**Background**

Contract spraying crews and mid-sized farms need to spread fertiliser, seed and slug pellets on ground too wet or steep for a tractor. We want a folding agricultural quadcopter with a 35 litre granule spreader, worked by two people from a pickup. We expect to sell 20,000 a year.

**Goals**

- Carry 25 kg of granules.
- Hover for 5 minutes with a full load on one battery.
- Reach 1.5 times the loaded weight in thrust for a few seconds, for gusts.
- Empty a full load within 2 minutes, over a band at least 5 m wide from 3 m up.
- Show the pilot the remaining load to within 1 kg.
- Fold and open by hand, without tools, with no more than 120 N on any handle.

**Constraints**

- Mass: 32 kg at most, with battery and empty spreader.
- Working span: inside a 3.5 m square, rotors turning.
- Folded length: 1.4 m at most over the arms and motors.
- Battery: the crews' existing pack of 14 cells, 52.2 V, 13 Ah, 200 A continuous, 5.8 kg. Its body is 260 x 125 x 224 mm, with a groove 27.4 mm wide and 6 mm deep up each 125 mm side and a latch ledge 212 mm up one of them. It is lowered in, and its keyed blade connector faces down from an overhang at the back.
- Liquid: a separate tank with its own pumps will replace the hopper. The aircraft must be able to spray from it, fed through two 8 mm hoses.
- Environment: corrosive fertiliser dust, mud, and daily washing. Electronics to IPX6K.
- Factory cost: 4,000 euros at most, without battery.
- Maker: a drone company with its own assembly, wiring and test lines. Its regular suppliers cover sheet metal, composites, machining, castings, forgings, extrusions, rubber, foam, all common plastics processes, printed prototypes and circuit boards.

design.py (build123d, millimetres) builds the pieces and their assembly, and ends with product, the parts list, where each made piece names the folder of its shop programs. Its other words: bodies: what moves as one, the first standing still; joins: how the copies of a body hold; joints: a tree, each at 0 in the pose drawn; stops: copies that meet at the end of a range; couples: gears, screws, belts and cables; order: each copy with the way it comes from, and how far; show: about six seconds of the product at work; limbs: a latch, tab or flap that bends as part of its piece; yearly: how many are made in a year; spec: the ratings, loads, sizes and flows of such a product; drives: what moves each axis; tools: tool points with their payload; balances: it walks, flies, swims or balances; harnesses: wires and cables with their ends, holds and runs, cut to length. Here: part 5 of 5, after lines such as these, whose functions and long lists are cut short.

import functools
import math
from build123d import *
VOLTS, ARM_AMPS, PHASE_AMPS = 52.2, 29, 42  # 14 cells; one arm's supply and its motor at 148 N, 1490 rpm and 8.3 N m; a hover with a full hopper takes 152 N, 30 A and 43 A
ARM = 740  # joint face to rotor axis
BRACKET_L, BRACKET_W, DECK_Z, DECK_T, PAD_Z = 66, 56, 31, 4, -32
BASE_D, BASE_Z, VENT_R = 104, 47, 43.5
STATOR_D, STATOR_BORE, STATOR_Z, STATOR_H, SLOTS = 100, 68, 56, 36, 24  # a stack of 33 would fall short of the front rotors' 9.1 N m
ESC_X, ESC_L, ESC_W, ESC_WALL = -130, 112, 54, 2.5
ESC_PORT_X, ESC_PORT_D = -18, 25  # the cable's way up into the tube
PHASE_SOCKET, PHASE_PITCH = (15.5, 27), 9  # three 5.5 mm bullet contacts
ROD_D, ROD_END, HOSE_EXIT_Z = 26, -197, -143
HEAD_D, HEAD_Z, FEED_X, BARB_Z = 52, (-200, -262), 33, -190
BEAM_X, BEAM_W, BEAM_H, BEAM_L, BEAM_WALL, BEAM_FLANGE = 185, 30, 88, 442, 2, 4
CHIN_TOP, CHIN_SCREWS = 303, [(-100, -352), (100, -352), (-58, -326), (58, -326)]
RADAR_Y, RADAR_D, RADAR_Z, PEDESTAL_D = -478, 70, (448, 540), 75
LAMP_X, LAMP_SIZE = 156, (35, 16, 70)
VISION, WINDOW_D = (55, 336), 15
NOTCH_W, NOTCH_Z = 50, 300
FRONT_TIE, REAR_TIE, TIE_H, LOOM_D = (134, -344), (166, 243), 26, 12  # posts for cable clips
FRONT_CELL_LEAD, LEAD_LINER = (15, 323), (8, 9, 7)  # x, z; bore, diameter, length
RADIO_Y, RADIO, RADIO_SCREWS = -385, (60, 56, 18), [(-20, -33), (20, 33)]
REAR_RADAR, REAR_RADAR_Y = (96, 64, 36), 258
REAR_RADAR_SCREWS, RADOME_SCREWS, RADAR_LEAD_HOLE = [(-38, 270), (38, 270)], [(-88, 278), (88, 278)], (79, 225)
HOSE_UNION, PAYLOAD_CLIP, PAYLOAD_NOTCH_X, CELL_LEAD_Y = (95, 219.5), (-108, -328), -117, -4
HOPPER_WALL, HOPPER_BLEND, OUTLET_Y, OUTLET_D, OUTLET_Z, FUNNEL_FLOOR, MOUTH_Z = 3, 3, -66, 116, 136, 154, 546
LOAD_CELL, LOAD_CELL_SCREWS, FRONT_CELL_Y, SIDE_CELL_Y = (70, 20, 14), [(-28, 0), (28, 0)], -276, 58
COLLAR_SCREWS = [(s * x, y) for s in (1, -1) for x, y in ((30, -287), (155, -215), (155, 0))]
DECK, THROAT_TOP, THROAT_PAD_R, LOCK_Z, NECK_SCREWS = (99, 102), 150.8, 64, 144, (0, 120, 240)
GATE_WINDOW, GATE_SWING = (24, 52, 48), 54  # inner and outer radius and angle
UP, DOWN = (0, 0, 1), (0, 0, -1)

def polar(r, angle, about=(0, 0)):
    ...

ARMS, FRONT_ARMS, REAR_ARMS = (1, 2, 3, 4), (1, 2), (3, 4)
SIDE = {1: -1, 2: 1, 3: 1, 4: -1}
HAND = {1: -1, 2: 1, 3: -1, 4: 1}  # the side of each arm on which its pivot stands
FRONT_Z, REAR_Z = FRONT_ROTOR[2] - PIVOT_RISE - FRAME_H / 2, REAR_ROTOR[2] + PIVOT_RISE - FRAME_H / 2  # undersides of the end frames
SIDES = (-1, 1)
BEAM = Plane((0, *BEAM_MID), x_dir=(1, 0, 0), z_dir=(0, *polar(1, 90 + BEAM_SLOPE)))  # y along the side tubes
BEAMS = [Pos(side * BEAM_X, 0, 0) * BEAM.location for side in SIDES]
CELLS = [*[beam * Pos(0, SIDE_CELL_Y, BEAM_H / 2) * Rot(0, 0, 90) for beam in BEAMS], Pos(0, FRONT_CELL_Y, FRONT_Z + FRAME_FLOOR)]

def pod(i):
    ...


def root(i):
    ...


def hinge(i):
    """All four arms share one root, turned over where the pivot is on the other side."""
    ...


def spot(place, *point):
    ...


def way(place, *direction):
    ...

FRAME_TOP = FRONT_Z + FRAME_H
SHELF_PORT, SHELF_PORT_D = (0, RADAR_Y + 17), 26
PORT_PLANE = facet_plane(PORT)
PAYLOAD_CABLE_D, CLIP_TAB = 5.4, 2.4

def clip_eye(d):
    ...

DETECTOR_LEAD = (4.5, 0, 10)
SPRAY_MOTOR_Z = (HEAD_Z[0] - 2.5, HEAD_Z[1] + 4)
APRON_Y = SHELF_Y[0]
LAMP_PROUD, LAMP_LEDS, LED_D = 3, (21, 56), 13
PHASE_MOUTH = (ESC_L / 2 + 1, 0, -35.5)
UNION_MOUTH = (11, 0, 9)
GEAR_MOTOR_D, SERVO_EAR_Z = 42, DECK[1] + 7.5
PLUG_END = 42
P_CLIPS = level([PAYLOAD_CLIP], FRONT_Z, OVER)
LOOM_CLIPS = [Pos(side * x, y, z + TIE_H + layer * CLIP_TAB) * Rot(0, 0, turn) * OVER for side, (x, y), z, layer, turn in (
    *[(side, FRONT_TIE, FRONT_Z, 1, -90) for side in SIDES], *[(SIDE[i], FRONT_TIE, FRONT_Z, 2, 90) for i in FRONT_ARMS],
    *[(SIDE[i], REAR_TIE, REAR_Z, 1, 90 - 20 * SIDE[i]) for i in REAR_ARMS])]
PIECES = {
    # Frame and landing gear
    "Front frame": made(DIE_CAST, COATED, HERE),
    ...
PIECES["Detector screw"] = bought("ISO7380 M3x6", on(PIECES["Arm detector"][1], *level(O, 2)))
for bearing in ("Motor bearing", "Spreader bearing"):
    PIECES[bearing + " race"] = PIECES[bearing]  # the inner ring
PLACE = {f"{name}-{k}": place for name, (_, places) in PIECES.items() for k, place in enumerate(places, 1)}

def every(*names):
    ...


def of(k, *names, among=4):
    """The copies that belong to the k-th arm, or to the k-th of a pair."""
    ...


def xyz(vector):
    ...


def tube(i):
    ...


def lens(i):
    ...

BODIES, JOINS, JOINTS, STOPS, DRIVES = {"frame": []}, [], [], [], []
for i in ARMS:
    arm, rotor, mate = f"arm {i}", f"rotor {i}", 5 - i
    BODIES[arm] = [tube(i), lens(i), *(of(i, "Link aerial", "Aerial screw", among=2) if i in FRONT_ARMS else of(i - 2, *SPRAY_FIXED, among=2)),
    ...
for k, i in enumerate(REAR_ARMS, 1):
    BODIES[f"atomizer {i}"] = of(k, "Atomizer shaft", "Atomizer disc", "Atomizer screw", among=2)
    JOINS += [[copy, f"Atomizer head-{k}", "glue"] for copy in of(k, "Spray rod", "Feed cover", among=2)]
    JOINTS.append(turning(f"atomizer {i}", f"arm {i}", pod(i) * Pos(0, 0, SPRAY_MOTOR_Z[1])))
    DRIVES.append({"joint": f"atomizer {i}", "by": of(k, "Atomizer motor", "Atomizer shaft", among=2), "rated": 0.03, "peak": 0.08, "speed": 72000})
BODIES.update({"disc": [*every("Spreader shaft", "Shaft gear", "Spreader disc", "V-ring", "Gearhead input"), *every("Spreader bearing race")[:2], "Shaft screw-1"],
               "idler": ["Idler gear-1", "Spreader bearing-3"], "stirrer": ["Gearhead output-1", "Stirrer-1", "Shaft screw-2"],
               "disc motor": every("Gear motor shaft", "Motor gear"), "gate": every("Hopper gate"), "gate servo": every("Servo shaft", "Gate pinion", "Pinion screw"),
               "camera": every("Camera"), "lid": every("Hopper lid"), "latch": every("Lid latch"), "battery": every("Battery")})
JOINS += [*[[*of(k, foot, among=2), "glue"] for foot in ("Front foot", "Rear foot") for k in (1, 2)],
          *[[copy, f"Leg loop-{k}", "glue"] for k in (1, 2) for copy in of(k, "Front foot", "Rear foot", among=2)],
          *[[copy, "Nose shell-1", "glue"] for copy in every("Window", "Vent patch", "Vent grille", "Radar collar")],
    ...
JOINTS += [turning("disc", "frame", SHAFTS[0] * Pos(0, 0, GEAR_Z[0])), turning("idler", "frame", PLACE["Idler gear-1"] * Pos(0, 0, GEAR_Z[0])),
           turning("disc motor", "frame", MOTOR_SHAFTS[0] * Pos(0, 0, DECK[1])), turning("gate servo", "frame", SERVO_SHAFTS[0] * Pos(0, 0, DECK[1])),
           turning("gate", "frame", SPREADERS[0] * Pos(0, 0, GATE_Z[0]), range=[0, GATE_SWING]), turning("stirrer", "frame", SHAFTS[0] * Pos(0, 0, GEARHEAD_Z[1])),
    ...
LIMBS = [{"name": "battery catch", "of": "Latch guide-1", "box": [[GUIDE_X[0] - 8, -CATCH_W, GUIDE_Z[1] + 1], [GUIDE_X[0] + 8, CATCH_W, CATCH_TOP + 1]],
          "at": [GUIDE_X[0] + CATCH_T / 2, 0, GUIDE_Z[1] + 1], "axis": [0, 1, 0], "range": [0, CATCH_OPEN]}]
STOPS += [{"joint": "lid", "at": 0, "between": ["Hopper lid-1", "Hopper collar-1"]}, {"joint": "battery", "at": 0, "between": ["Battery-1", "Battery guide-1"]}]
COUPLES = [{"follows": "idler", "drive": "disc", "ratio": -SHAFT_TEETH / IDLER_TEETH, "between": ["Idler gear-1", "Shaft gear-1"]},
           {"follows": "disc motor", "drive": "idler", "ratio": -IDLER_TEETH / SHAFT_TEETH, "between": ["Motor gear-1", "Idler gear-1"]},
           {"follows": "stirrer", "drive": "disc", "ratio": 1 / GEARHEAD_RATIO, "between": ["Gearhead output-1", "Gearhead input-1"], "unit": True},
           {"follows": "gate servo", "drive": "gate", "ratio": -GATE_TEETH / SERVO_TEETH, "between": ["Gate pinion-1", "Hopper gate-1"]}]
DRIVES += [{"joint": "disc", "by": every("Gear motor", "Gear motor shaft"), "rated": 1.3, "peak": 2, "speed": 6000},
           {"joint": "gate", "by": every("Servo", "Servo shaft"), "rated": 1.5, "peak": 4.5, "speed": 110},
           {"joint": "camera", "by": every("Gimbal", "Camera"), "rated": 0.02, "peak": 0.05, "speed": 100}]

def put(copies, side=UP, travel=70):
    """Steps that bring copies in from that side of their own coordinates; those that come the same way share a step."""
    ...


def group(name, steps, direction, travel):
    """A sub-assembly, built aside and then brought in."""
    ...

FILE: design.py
def arm_steps(i):
    def fit(*names, side=UP, travel=70):
        return [step for name in names for step in put(of(i, name), side, travel)]

    outward = way(pod(i), 1, 0, 0)
    bell = [*fit("Rotor can"), *fit("Magnet ring", side=DOWN), *fit("Motor bell", "Motor shaft", travel=90), *fit("Wave washer", "Motor shim", side=DOWN)]
    motor = [*fit("Motor base"), *put(of(i, "Motor bearing", "Motor bearing race")), {"put": of(i, "Stator", "Winding"), "from": list(UP), "travel": 60},
             *group(f"bell {i}", bell, UP, 90), *fit("Circlip", "Motor bracket", side=DOWN), *fit("Motor screw", "Motor cover", "Cover screw"),
             *fit("Pod guard", side=DOWN, travel=110)]
    board = [*fit("ESC board", "Phase socket")]
    esc = [*fit("ESC case", "Thermal pad"), *group(f"ESC board {i}", board, UP, 40), *fit("ESC board screw", "ESC gasket", "ESC lid"),
           {"put": of(i, "Port seal"), "in_place": "poured"}, *put([lens(i)], DOWN)]
    steps = [*put([tube(i)]), *fit("Arm root", side=(-1, 0, 0)), *fit("Root screw"), *group(f"pod {i}", motor, outward, 120), *fit("Pod bolt", "Pod nut", travel=110),
             *group(f"ESC {i}", esc, DOWN, 60), *fit("ESC saddle", "Saddle screw"), *fit("Hinge shim", side=(-1, 0, 0)),
             *fit("Cam seat", side=(1, 0, 0), travel=20), *fit("Lever catch", side=(0, -1, 0), travel=20)]
    if i in FRONT_ARMS:
        steps += put(of(i, "Link aerial", among=2), DOWN) + put(of(i, "Aerial screw", among=2), travel=140)
    else:
        def hang(*names, side=DOWN):
            return [step for name in names for step in put(of(i - 2, name, among=2), side, 140)]

        head = [*hang("Atomizer head"), *put(of(i - 2, "Atomizer motor", "Atomizer shaft", among=2), DOWN, 90), *hang("Head screw", side=UP),
                *hang("Feed cover", "Atomizer disc"), *hang("Atomizer screw", side=UP)]
        steps += hang("Adapter washer", "Rod adapter", "Spray rod", "Rod nut") + group(f"atomizer {i}", head, DOWN, 40)
    lever = [*fit("Lock lever", "Lever pin"), *fit("Lock rod", side=DOWN)]
    return [*fit("Anchor pin", side=(0, 0, HAND[i]), travel=40), *group(f"arm {i}", steps, outward, 120), *fit("Hinge pin", travel=80),
            *fit("Hinge washer", "Hinge nut", travel=15), {"group": f"lever {i}", "steps": lever},
            {"put": [f"@lever {i}"], "path": [xyz(way(hinge(i), 8, 0, 0)), xyz(way(hinge(i), 0, -25, 0))]}]


def fit_all(*names, side=UP, travel=50):
    return [step for name in names for step in put(every(name), side, travel)]


def together(names, direction, travel):
    return [{"put": every(*names), "from": xyz(direction), "travel": travel}]


SHELF_STEPS = [*fit_all("Sensor shelf", "Radio"), *group("radar", fit_all("Radar pedestal", "Nose radar") + fit_all("Nose radar screw", travel=100), UP, 40),
               *fit_all("Shelf bolt", "Shelf nut", travel=15), *fit_all("Vision module", side=(0, -1, 0)), *together(["Gimbal", "Camera"], (0, -1, 0), 40),
               *fit_all("Apron screw")]
CHIN_STEPS = [*fit_all("Chin shell"), *group("tray", fit_all("Board tray", "Gel mount", "Mount screw"), UP, 90),
              *fit_all("Tray screw", "Cable board", "Cable board screw", "Avionics case", "Avionics board", "Avionics lid", "Breather", "Avionics screw", travel=90),
              *together(["Lamp", "Lamp lens"], UP, 40), *fit_all("Lamp screw", travel=80)]
BEARING_STEPS = [put(of(k, "Spreader bearing", "Spreader bearing race", among=3), side) for k, side in enumerate((DOWN, UP, UP), 1)]
# The shaft takes its gear and both bearings while its ends are free; an anvil reaches the upper inner ring through the lid's hub.
LID_STEPS = [*fit_all("Gear lid"), *BEARING_STEPS[1], *fit_all("Spreader shaft", "Shaft gear", side=DOWN, travel=70), *BEARING_STEPS[0], *fit_all("Tower ring")]
CASE_STEPS = [*fit_all("Gear case", "Case dowel"), *group("idler", fit_all("Idler gear") + BEARING_STEPS[2], UP, 30), *fit_all("Gear gasket")]

SPREADER_STEPS = [*fit_all("Spreader deck"), *fit_all("Lip seal", side=DOWN), *together(["Gearhead", "Gearhead input", "Gearhead output"], DOWN, 70),
                  *together(["Gear motor", "Gear motor shaft"], UP, 60), *together(["Servo", "Servo shaft"], UP, 60),
                  *fit_all("Gearhead screw", "Gear motor screw", "Servo screw"), *fit_all("Hopper gate", "Gate pinion", side=DOWN), *fit_all("Pinion screw"),
                  *group("gear lid", LID_STEPS, DOWN, 40), *fit_all("Motor gear", side=DOWN, travel=70),
                  *group("gear case", CASE_STEPS, DOWN, 60), *fit_all("Case screw"),
                  *group("drive cover", fit_all("Drive cover", "Payload socket", "Socket nut", travel=20), UP, 60),
                  *fit_all("Drive cover screw", "Stirrer"), *group("disc", fit_all("Spreader disc", "V-ring"), DOWN, 50), *fit_all("Shaft screw")]
HOPPER_STEPS = [*fit_all("Hopper", "Port cap", "Port screw", "Hopper collar", "Collar screw"),
                {"put": every("Port nut"), "path": [xyz(PORT_PLANE.z_dir * -30), [0, 0, 400]]},
                *[{"put": [nut], "path": [[0, 0, -8], [-x / 2, (OUTLET_Y - y) / 2, 0], [0, 0, 40]]} for nut, (x, y) in zip(every("Collar nut"), COLLAR_SCREWS)],
                *fit_all("Hopper foot", side=DOWN, travel=20),
                *[{"put": [copy], "path": [xyz(way(cell, 0, 0, 14)), [-cell.position.X, OUTLET_Y - cell.position.Y, 0], [0, 0, 250]]}
                  for name in ("Foot washer", "Foot nut") for copy, cell in zip(every(name), CELLS)],
                *group("neck ring", fit_all("Neck ring") + together(["Throat nut"], UP, 30), UP, 450),
                *fit_all("Hopper lid", "Lid pin"), *fit_all("Lid latch", side=(0, -1, 0)), *fit_all("Latch pin", travel=60), *group("spreader", SPREADER_STEPS, DOWN, 50),
                *fit_all("Lock knob", "Throat screw", travel=15)]
FRAME_STEPS = [[*fit_all(frame), {"put": of(k, "Port liner", among=2), "path": [[0, into_tray, 0], [0, 0, 45]]},
                {"put": of(k, "Frame spacer", among=2), "from": list(UP), "travel": 20}]
               for k, frame, into_tray in ((1, "Front frame", -25), (2, "Rear frame", 25))]
ORDER = [*FRAME_STEPS[0], *fit_all("Edge trim"), *fit_all("Lead liner", side=DOWN), *fit_all("Right side tube", "Left side tube", side=(0, 1, 0), travel=70),
         *group("rear frame", FRAME_STEPS[1], BEAM.y_dir, 70),
         *fit_all("Frame bolt", "Frame nut", "Pivot bush", "Clip nut", "Guide nut"), *fit_all("Arm clip", side=(1, 0, 0)),
         *fit_all("Battery guide", "Latch guide", side=(-1, 0, 0)), *fit_all("Clip bolt"),
         *[{"put": of(k, "Guide bolt", among=2), "path": [[-60 * side, 0, 0], [0, 0, 150]]} for k, side in enumerate(SIDES, 1)],
         *[step for k, pair in enumerate(((1, 4), (2, 3)), 1) for step in group(f"landing gear {k}", [
             *put([f"Leg loop-{k}"]), *[step for i in pair for step in put([f"Leg bracket M{i}-1"], travel=90) + put(of(i, "Leg bolt")) + put(of(i, "Leg nut"))],
             *put(of(k, "Front foot", "Rear foot", among=2))], DOWN, 30)],
         *fit_all("Bracket screw", "Arm detector", "Detector screw", "Hose union", "Union nut", "Grommet", "Load cell", "Side cell screw", "Front cell screw",
                  "Front cell nut", "P-clip", "P-clip screw"),
         *fit_all("Rear radar", side=DOWN), *fit_all("Rear radar screw"), *group("power board", fit_all("Power board", "Battery socket"), UP, 60),
         *fit_all("Socket screw", "Power board screw"), *[step for i in ARMS for step in arm_steps(i)],
         *[step for copy in every("Loom clip") for step in put([copy], DOWN, 30)], *fit_all("Loom clip screw"),
         *group("chin", CHIN_STEPS, DOWN, 110), *fit_all("Chin screw", travel=100), *group("shelf", SHELF_STEPS, UP, 160), *fit_all("Shelf screw"),
         *group("nose shell", fit_all("Nose shell", "Window", "Vent patch", "Vent grille", "Radar collar"), UP, 270), *fit_all("Nose screw"),
         *group("hopper", HOPPER_STEPS, UP, 500), *fit_all("Hopper pin", travel=30), *fit_all("Payload plug", travel=15),
         *fit_all("Tail radome", side=DOWN), *fit_all("Radome screw"), *group("tail cover", fit_all("Tail cover", "Socket seal", "RTK aerial", "RTK screw", travel=70), UP, 60),
         *fit_all("Tail screw", "Blade bush", "Lower blade washer", "Blade CCW", "Blade CW", "Upper blade washer", "Blade clamp", "Blade bolt"),
         *fit_all("Battery", travel=270)]


def flying(turns, **more):
    """Rotors 1 and 3 turn counterclockwise, 2 and 4 clockwise."""
    return {**{f"rotor {i}": 360 * turns * (1 if i % 2 else -1) for i in ARMS}, **more}


SHOW = [{"move": flying(0.5, gate=GATE_SWING, disc=180), "seconds": 1.2},
        {"move": flying(1.5, gate=0, camera=60, disc=540), "light": True, "seconds": 1.3, "steady": True},
        {"move": flying(4, disc=1440, **{f"atomizer {i}": -1080 for i in REAR_ARMS}), "seconds": 3.3, "steady": True}]


# ---------------------------------------------------------------- Wiring
# Rails. VBAT: 52.2 V, up to 200 A from the battery and 310 A for seconds; its own switch and protection cut it. The power board shares it among four
# ESCs (30 A each in a loaded hover and 77 A at full power; 43 and 90 A in the phases) and fuses the atomizers and the trunks. AUX3 and AUX4 both
# feed FLIGHT, the avionics' rail, through diodes; radars, lamps and spreader (3.6 A) have fuses of their own. The avionics board gives +12V to
# the radio, and +12V_CAM from a second converter to vision and camera, whose video goes to the radio by coax. +3V3 from the cable board: arm
# detectors and load cells.
# Each rotor motor has its ESC, commanded over CAN; atomizers, disc motor and gate servo have their own drivers and take pulses from the cable
# board. There are no brakes, encoders or stop button: the remote stops the motors, or the flight controller does
# if the signal is lost after landing. An open arm detector blocks take-off.
# The hoses end open at their unions, where the pumps of the liquid tank plug in when it is carried in place of the hopper.
WORLD = Location()
CAN = [("CANH", "AWG26 yellow", 0.05), ("CANL", "AWG26 green", 0.05)]
COAX = {"kind": "coax RG178", "d": 1.8}


def socket(copy, by, at, out, row=None, **words):
    """An end on a bought unit, in the unit's own coordinates."""
    place = PLACE[copy]
    return {"on": copy, "by": by, "at": xyz(spot(place, *at)), "out": xyz(way(place, *out)), **({"row": xyz(way(place, *row))} if row else {}), **words}


def header(board, number, **words):
    return {"board": board if board[-1].isdigit() else f"{board} board-1", "ref": f"J{number}", "keyed": "label", **words}


def hold(place, at, along, **words):
    return {"at": xyz(spot(place, *at)), "along": xyz(way(place, *along).normalized()), **words}


def loom_clip(k):
    return hold(LOOM_CLIPS[k - 1], clip_eye(LOOM_D), (0, 1, 0), by=f"Loom clip-{k}", after="Loom clip screw-1")


def taped(x):
    """Down the front wall of the frame, on the way to the cable board."""
    return hold(WORLD, (x, -378, 330), DOWN, by="tape", on="Front frame-1", after="@chin")


def led(place, *points):
    return [xyz(spot(place, *point)) for point in points]


def sided(side, *points):
    return [[side * x, y, z] for x, y, z in points]


def wires(a, b, nets):
    """Pin for pin between two ends."""
    return [[net, f"{a}.{k}", f"{b}.{k}", size, amps] for k, (net, size, amps) in enumerate(nets, 1)]


def cable(a, b, nets):
    """Jacketed, pin for pin; screened where it carries the bus or a load cell's bridge."""
    screened = nets[0][0] == "CANH" or nets[2][0].startswith(("CAN", "CELL"))
    return {"kind": f"{len(nets)}x0.14 screened cable" if screened else f"{len(nets)}x0.14 cable", "d": 4 if screened else 3.5, "from": a, "to": b,
            "cores": [[net, str(k), str(k), size.split()[-1], amps] for k, (net, size, amps) in enumerate(nets, 1)]}


def lead(name, after, a, b, via, nets, **words):
    return {"name": name, "after": after, "ends": {"a": a, "b": b}, "runs": [["a", *via, "b"]], "cables": [cable("a", "b", nets)], **words}


def serial(name, supply="+12V_CAM"):
    return [(supply, "red", 0.4), ("GND", "black", 0.4), (f"{name}_TX", "white", 0.01), (f"{name}_RX", "blue", 0.01)]


def on_bus(supply):
    return [(supply, "red", 0.3), ("GND", "black", 0.3), *CAN]


def cell_nets(k):
    return [(net, colour, 0.01) for net, colour in (("+3V3", "red"), ("GND", "black"), (f"CELL{k}P", "green"), (f"CELL{k}N", "white"))]


def motor_lead(i):
    start = (VENT_R, 0, STATOR_Z - 4)
    motor = socket(f"Stator-{i}", "lead", start, DOWN, pins={str(k): xyz(spot(pod(i), *polar(3.6, 120 * k, start), start[2])) for k in (1, 2, 3)})
    esc = socket(f"Phase socket-{i}", "bullet", PHASE_MOUTH, (1, 0, 0), (0, 1, 0), pitch=PHASE_PITCH, amps=100, mm2=10)
    via = ["motor", 197, *led(pod(i), (43, 0, 20), (42, -8, -14), (22, -21, -35), (-14, -21, -37)), "esc"]
    return {"name": f"Motor {i}", "after": f"@ESC {i}", "ends": {"motor": motor, "esc": esc}, "runs": [via],
            "wires": wires("motor", "esc", [(net, f"AWG8 silicone {colour}", PHASE_AMPS) for net, colour in zip("UVW", ("red", "black", "blue"))])}


def in_tube(i, phase=0):
    """The slack for folding lies in a loose coil inside the tube."""
    return led(root(i), *[(500 - 55 * k, *polar(12, 90 + SIDE[i] * (phase + 90 * k - 90))) for k in range(9)])


def loom_name(side):
    return f"Loom {'left' if side > 0 else 'right'}"


def inline(arm_side, out, mates):
    """Each front arm plugs into the extension from the far side tube, in the middle of the front frame."""
    return {"by": "XT90", "at": [0, -343, 337 + 9 * arm_side], "out": [out, 0, 0], "row": [0, 1, 0], "mates": mates, "after": "Loom clip screw-1",
            "fitted_in_place": True}


def arm_harness(i):
    side, front, tens = SIDE[i], i in FRONT_ARMS, 10 if SIDE[i] > 0 else 20
    port_x, esc, hung = ARM + ESC_X + ESC_PORT_X, f"ESC board-{i}", f"Hinge nut-{i}"
    ends = {"esc power": header(esc, 1, out=list(UP)), "esc bus": header(esc, 2)}
    # A bead of silicone on the wall of the tube keeps the pull of folding off the soldered leads
    holds = {"port": hold(root(i), (port_x - 42, 0, 16), (1, 0, 0), by="glue", on=tube(i), after=f"@ESC {i}"), "clip": loom_clip(2 + i)}
    runs = [["esc power", 82, "port"], ["esc bus", 72, "port"], {"via": ["port", 745 if front else 695, *in_tube(i), "clip"], "cover": "braid"}]
    nets = [["VBAT", "esc power.1", "power.2", "AWG10 silicone red", ARM_AMPS], ["GND", "esc power.2", "power.1", "AWG10 silicone black", ARM_AMPS]]
    cables = [cable("esc bus", "bus", [*CAN, ("GND", "black", 0.05)])]
    if front:
        ends.update(power=inline(side, side, f"{loom_name(-side)}.front power"), bus=header("Cable", tens + 1, after="@chin"),
                    aerial=socket(f"Link aerial-{i}", "lead", (0, 0, PAD_Z), UP, after=f"Link aerial-{i}"),
                    radio=socket("Radio-1", "SMA", (side * RADIO[0] / 2, -8, 9), (side, 0, 0), after="@shelf"))
        holds["wall"] = taped(side * 104)
        runs += [["clip", 120, "power"], ["clip", 112, [side * 104, -364, 380], "wall", 85, "bus"],
                 ["aerial", 220, *led(pod(i), (0, 0, -20), (-40, 0, -6), (-150, 0, 12)), "port"], ["clip", 130, [side * 98, -368, 378], "radio"]]
        cables.append({**COAX, "from": "aerial", "to": "radio"})
    else:
        ends.update(power=header("Power", tens, after=hung, fitted_in_place=True), bus=header("Power", tens + 2, after=hung),
                    spray=header("Power", tens + 3, after=hung),
                    atomizer=socket(f"Atomizer motor-{i - 2}", "lead", (-2, 0, SPRAY_MOTOR_Z[0]), UP, (0, 1, 0), after=f"@atomizer {i}"))
        runs += [["clip", 34, "power"], ["clip", 122, *sided(side, (120, 254, 454), (88, 282, 452)), "bus"],
                 ["clip", 140, *sided(side, (112, 248, 460), (74, 282, 458)), "spray"],
                 ["atomizer", 390, *led(pod(i), (-4.5, 0, -100), (-4.5, 0, -24), (-40, 0, -14), (-150, side * 12, 6)), "port"]]
        cables.append(cable("spray", "atomizer", [(f"SPRAY{i}", "red", 0.8), ("GND", "black", 0.8), (f"SPIN{i}", "white", 0.01)]))
    return {"name": f"Arm {i}", "after": of(i, "ESC board screw")[0], "ends": ends, "holds": holds, "runs": runs, "wires": nets, "cables": cables}


def hose(i):
    """Pushed on its union first, then drawn through the arm and the spray rod."""
    k = i - 2
    ends = {"union": socket(f"Hose union-{k}", "fitting", UNION_MOUTH, (1, 0, 0), after="Union nut-1"),
            "barb": socket(f"Atomizer head-{k}", "fitting", (FEED_X, 0, BARB_Z), UP)}
    via = [*led(pod(i), (14, 0, HOSE_EXIT_Z), (3, 0, -100), (3, 0, -36), (-24, 0, -5), (-150, -10 * SIDE[i], 10)), *in_tube(i, 180),
           *sided(SIDE[i], (195, 213, 426), (150, 215, 424))]
    return {"name": f"Hose {i}", "after": f"Hinge nut-{i}", "ends": ends, "runs": [["barb", 1115, *via, "union"]],
            "cables": [{"kind": "black PU hose 8x5.5", "d": 8, "from": "barb", "to": "union"}]}


def loom(side):
    """Power, signals and RTK cable through one side tube."""
    k, rear, tens = (2, 3, 10) if side > 0 else (1, 4, 20)
    ends = {"rear power": header("Power", tens + 1), "front power": inline(-side, side, f"Arm {3 - k}.power"), "rear trunk": header("Power", tens + 5),
            "front trunk": header("Cable", tens, after="@chin"), "rtk": socket(f"RTK aerial-{3 - k}", "SMA", (0, 0, 0), DOWN),
            "radio": socket("Radio-1", "SMA", (side * RADIO[0] / 2, 11, 9), (side, 0, 0), after="@shelf")}
    holds = {"tail": hold(WORLD, *sided(side, (160, 214, 440), (1, -0.2, 0))), "clip": loom_clip(k), "wall": taped(side * 74)}
    in_beam = sided(side, (BEAM_X, 192, 438), (BEAM_X, 116, 436), (BEAM_X, 66, 412), (BEAM_X, -110, 380), (BEAM_X, -240, 339), (BEAM_X, -310, 336))
    runs = [["rear power", 47, "tail"], {"via": ["rear trunk", 140, *sided(side, (62, 248, 464), (122, 232, 454)), "tail"], "cover": "twisted"},
            ["rtk", 95, *sided(side, (150, 238, 474), (138, 224, 456)), "tail"], {"via": ["tail", 612, *in_beam, "clip"], "cover": "braid"},
            ["clip", 120, "front power"], {"via": ["clip", 130, *sided(side, (90, -338, 352), (76, -374, 374)), "wall", 80, "front trunk"], "cover": "twisted"},
            ["clip", 135, *sided(side, (90, -340, 362), (68, -370, 380)), "radio"]]
    trunk = [(f"AUX{rear}", "AWG20 red", 3.6), ("GND", "AWG20 black", 3.6), (f"DET{rear}", "AWG26 grey", 0.01), (f"SPIN{rear}", "AWG26 white", 0.01),
             *(CAN if side > 0 else [("+3V3", "AWG26 orange", 0.02), ("GND", "AWG26 black", 0.02)])]
    nets = [*wires("rear power", "front power", [("GND", "AWG10 silicone black", ARM_AMPS), ("VBAT", "AWG10 silicone red", ARM_AMPS)]),
            *wires("rear trunk", "front trunk", trunk)]
    cables = [{**COAX, "from": "rtk", "to": "radio"}]
    if side > 0:
        ends.update({"radar": socket("Rear radar-1", "JST PH 4", (REAR_RADAR[0] / 2 - 0.7, REAR_RADAR_Y - 14, REAR_Z - 22), (1, 0, 0), (0, 1, 0)),
                     "radar in": header("Cable", 3, after="@chin")})
        holds["radar wall"] = taped(88)
        runs += [["radar", 165, [78, 238, REAR_Z - 20], [*RADAR_LEAD_HOLE, REAR_Z + 2], [92, 234, 446], [128, 236, 448], "tail"],
                 ["clip", 128, [98, -340, 354], [88, -368, 376], "radar wall", 90, "radar in"]]
        cables.append(cable("radar", "radar in", on_bus("RADAR2")))
    return {"name": loom_name(side), "after": "Power board screw-1", "ends": ends, "holds": holds, "runs": runs, "wires": nets, "cables": cables}


def side_cell_lead(side):
    k = 2 if side > 0 else 1
    via = [*led(BEAMS[k - 1], (0, CELL_LEAD_Y, BEAM_H / 2), (0, CELL_LEAD_Y - 40, 18)),
           *sided(side, (BEAM_X, -240, 342), (BEAM_X, -312, 339), (140, -324, 352), (80, -334, 358), (62, -368, 374))]
    return lead(f"Load cell {k}", "@chin", socket(f"Load cell-{k}", "lead", (-LOAD_CELL[0] / 2, 0, 7), (-1, 0, 0), (0, 1, 0)),
                header("Cable", 6 + side, fitted_in_place=True), [512, *via, "wall", 80], cell_nets(2 + side), holds={"wall": taped(side * 61)})


def detector_lead(i):
    copy, side, tens = f"Arm detector-{i}", SIDE[i], 10 if SIDE[i] > 0 else 20
    nets = [("+3V3", "red", 0.01), ("GND", "black", 0.01), (f"DET{i}", "grey", 0.01)]
    start = socket(copy, "lead", DETECTOR_LEAD, (-1, 0, 0), (0, 1, 0))
    if i in FRONT_ARMS:
        return lead(f"Detector {i}", "@chin", start, header("Cable", tens + 2), [135, *sided(side, (160, -364, 332), (128, -374, 370)), "wall", 82], nets,
                    holds={"wall": taped(side * 120)})
    return lead(f"Detector {i}", "Power board screw-1", start, header("Power", tens + 4),
                [150, *sided(side, (178, 232, 446), (160, 256, 452), (125, 270, 450), (100, 288, 448))], nets)


PAYLOAD_NETS = [("AUX4", "brown", 3.6), ("GND", "blue", 3.6), ("DISC", "white", 0.01), ("GATE", "black", 0.01)]
PAYLOAD_CABLE = {
    "name": "Payload", "after": "@chin",
    "ends": {"board": header("Cable", 4), "plug": socket("Payload socket-1", "M12 4", (0, 0, PLUG_END), UP, drawn="Payload plug-1", after="Payload plug-1")},
    "holds": {"clip": hold(P_CLIPS[0], clip_eye(PAYLOAD_CABLE_D), (0, 1, 0), by="P-clip-1")},
    "runs": [["plug", 410, [-208, -78, 122], [-198, -116, 96], [-166, -170, 112], [-145, -225, 175], [-124, -278, 270], [PAYLOAD_NOTCH_X, -308, CHIN_TOP],
              "clip", 124, [-112, -385, 304], "board"]],
    "cables": [{"kind": "4x0.34 cable", "d": PAYLOAD_CABLE_D, "from": "board", "to": "plug",
                "cores": [[net, str(k), str(k), colour, amps] for k, (net, colour, amps) in enumerate(PAYLOAD_NETS, 1)]}]}
SPREADER_LEADS = {
    "name": "Spreader", "after": "Case screw-1",
    "ends": {"socket": socket("Payload socket-1", "solder", (0, 0, -9), DOWN, (0, 1, 0), pitch=2),
             "motor": socket("Gear motor-1", "lead", (-GEAR_MOTOR_D / 2, 0, DECK[1] + 14), (-1, 0, 0), UP),
             "servo": socket("Servo-1", "lead", (0, 10, DECK[1] + 16), (0, 1, 0), UP)},
    "runs": [["socket", 75, [-116, -62, 142], [-128, -46, 138], "motor"], ["socket", 75, [-100, -70, 140], [-86, -70, 128], "servo"]],
    "wires": [[net, f"socket.{k}", f"{end}.{min(k, 3)}", f"AWG22 {colour}", amps * (0.9 if end == "motor" else 0.1)]
              for k, (net, colour, amps) in enumerate(PAYLOAD_NETS, 1)
              for end in ("motor", "servo") if (k, end) not in ((3, "servo"), (4, "motor"))]}
NOSE_LEADS = [
    lead("Avionics", "Avionics screw-1", header("Cable", 1), header("Avionics", 1), [95, [-54, -430, 296], [-34, -424, 300]], on_bus("FLIGHT")),
    *[lead(f"Lamp {k}", "Lamp screw-1", header("Cable", 33 - 10 * k), socket(f"Lamp-{k}", "JST PH 3", (0, LAMP_SIZE[1] - LAMP_PROUD, 30), (0, 1, 0), (1, 0, 0)),
           [100], [*on_bus(f"LIGHT{k}")[:2], ("LAMP", "white", 0.01)]) for k in (1, 2)],
    lead("Load cell 3", "@chin", socket("Load cell-3", "lead", (FRONT_CELL_LEAD[0], -LOAD_CELL[1] / 2, 7), (0, -1, 0), (1, 0, 0)), header("Cable", 6, fitted_in_place=True),
         [200, [FRONT_CELL_LEAD[0], -314, FRONT_CELL_LEAD[1]], [28, -340, 319], [56, -356, 324], [62, -370, 372], "wall", 80], cell_nets(2),
         holds={"wall": taped(50)}),
    lead("Nose radar", "@shelf", socket("Nose radar-1", "lead", (0, SHELF_PORT[1] - RADAR_Y, RADAR_Z[0]), DOWN, (1, 0, 0)), header("Cable", 2),
         [230, [*SHELF_PORT, FRAME_TOP]], on_bus("RADAR1")),
    lead("Vision", "@shelf", socket("Vision module-1", "JST GH 4", (VISION[0] + 2, APRON_Y, VISION[1] - 3), (0, 1, 0), (1, 0, 0)), header("Avionics", 2),
         [115], serial("VISION")),
    lead("Camera", "@shelf", socket("Gimbal-1", "lead", (NOTCH_W / 2 - 0.5, APRON_Y - 5, 292), (1, 0, 0), UP), header("Avionics", 3),
         [125, [56, -488, 296], [40, -450, 304]], serial("CAMERA")),
    lead("Radio", "@shelf", socket("Radio-1", "JST GH 4", (-RADIO[0] / 2, -21, 9), (-1, 0, 0), (0, 1, 0)), header("Avionics", 4),
         [140, [-66, -408, 356], [-44, -402, 318]], serial("RADIO", "+12V")),
    {"name": "Video", "after": "@shelf",
     "ends": {"camera": socket("Gimbal-1", "lead", (NOTCH_W / 2 - 0.5, APRON_Y - 12, 284), (1, 0, 0)), "radio": socket("Radio-1", "SMA", (RADIO[0] / 2, -21, 9), (1, 0, 0))},
     "runs": [["camera", 195, [60, -492, 290], [76, -450, 326], [72, -412, 364], "radio"]], "cables": [{**COAX, "from": "camera", "to": "radio"}]}]
HARNESSES = [*[harness(i) for harness in (motor_lead, arm_harness, detector_lead) for i in ARMS], *map(hose, REAR_ARMS), *map(loom, SIDES),
             *map(side_cell_lead, SIDES), PAYLOAD_CABLE, SPREADER_LEADS, *NOSE_LEADS]

product = {
    "name": "Agricultural quadcopter with spreader",
    "yearly": 20000,
    "pieces": {name: {**entry, "folder": entry["folder"] or name.lower().replace(" ", "_")} if "folder" in entry else entry for name, (entry, _) in PIECES.items()},
    "bodies": BODIES, "joins": JOINS, "joints": JOINTS, "stops": STOPS, "couples": COUPLES, "limbs": LIMBS, "drives": DRIVES,
    "tools": [{"on": "Hopper-1", "at": [0, -110, 380], "payload_kg": 25}],
    "balances": True,
    "harnesses": HARNESSES,
    "order": ORDER,
    "show": SHOW,
    "spec": {"grams": 32000, "volts": VOLTS},
}
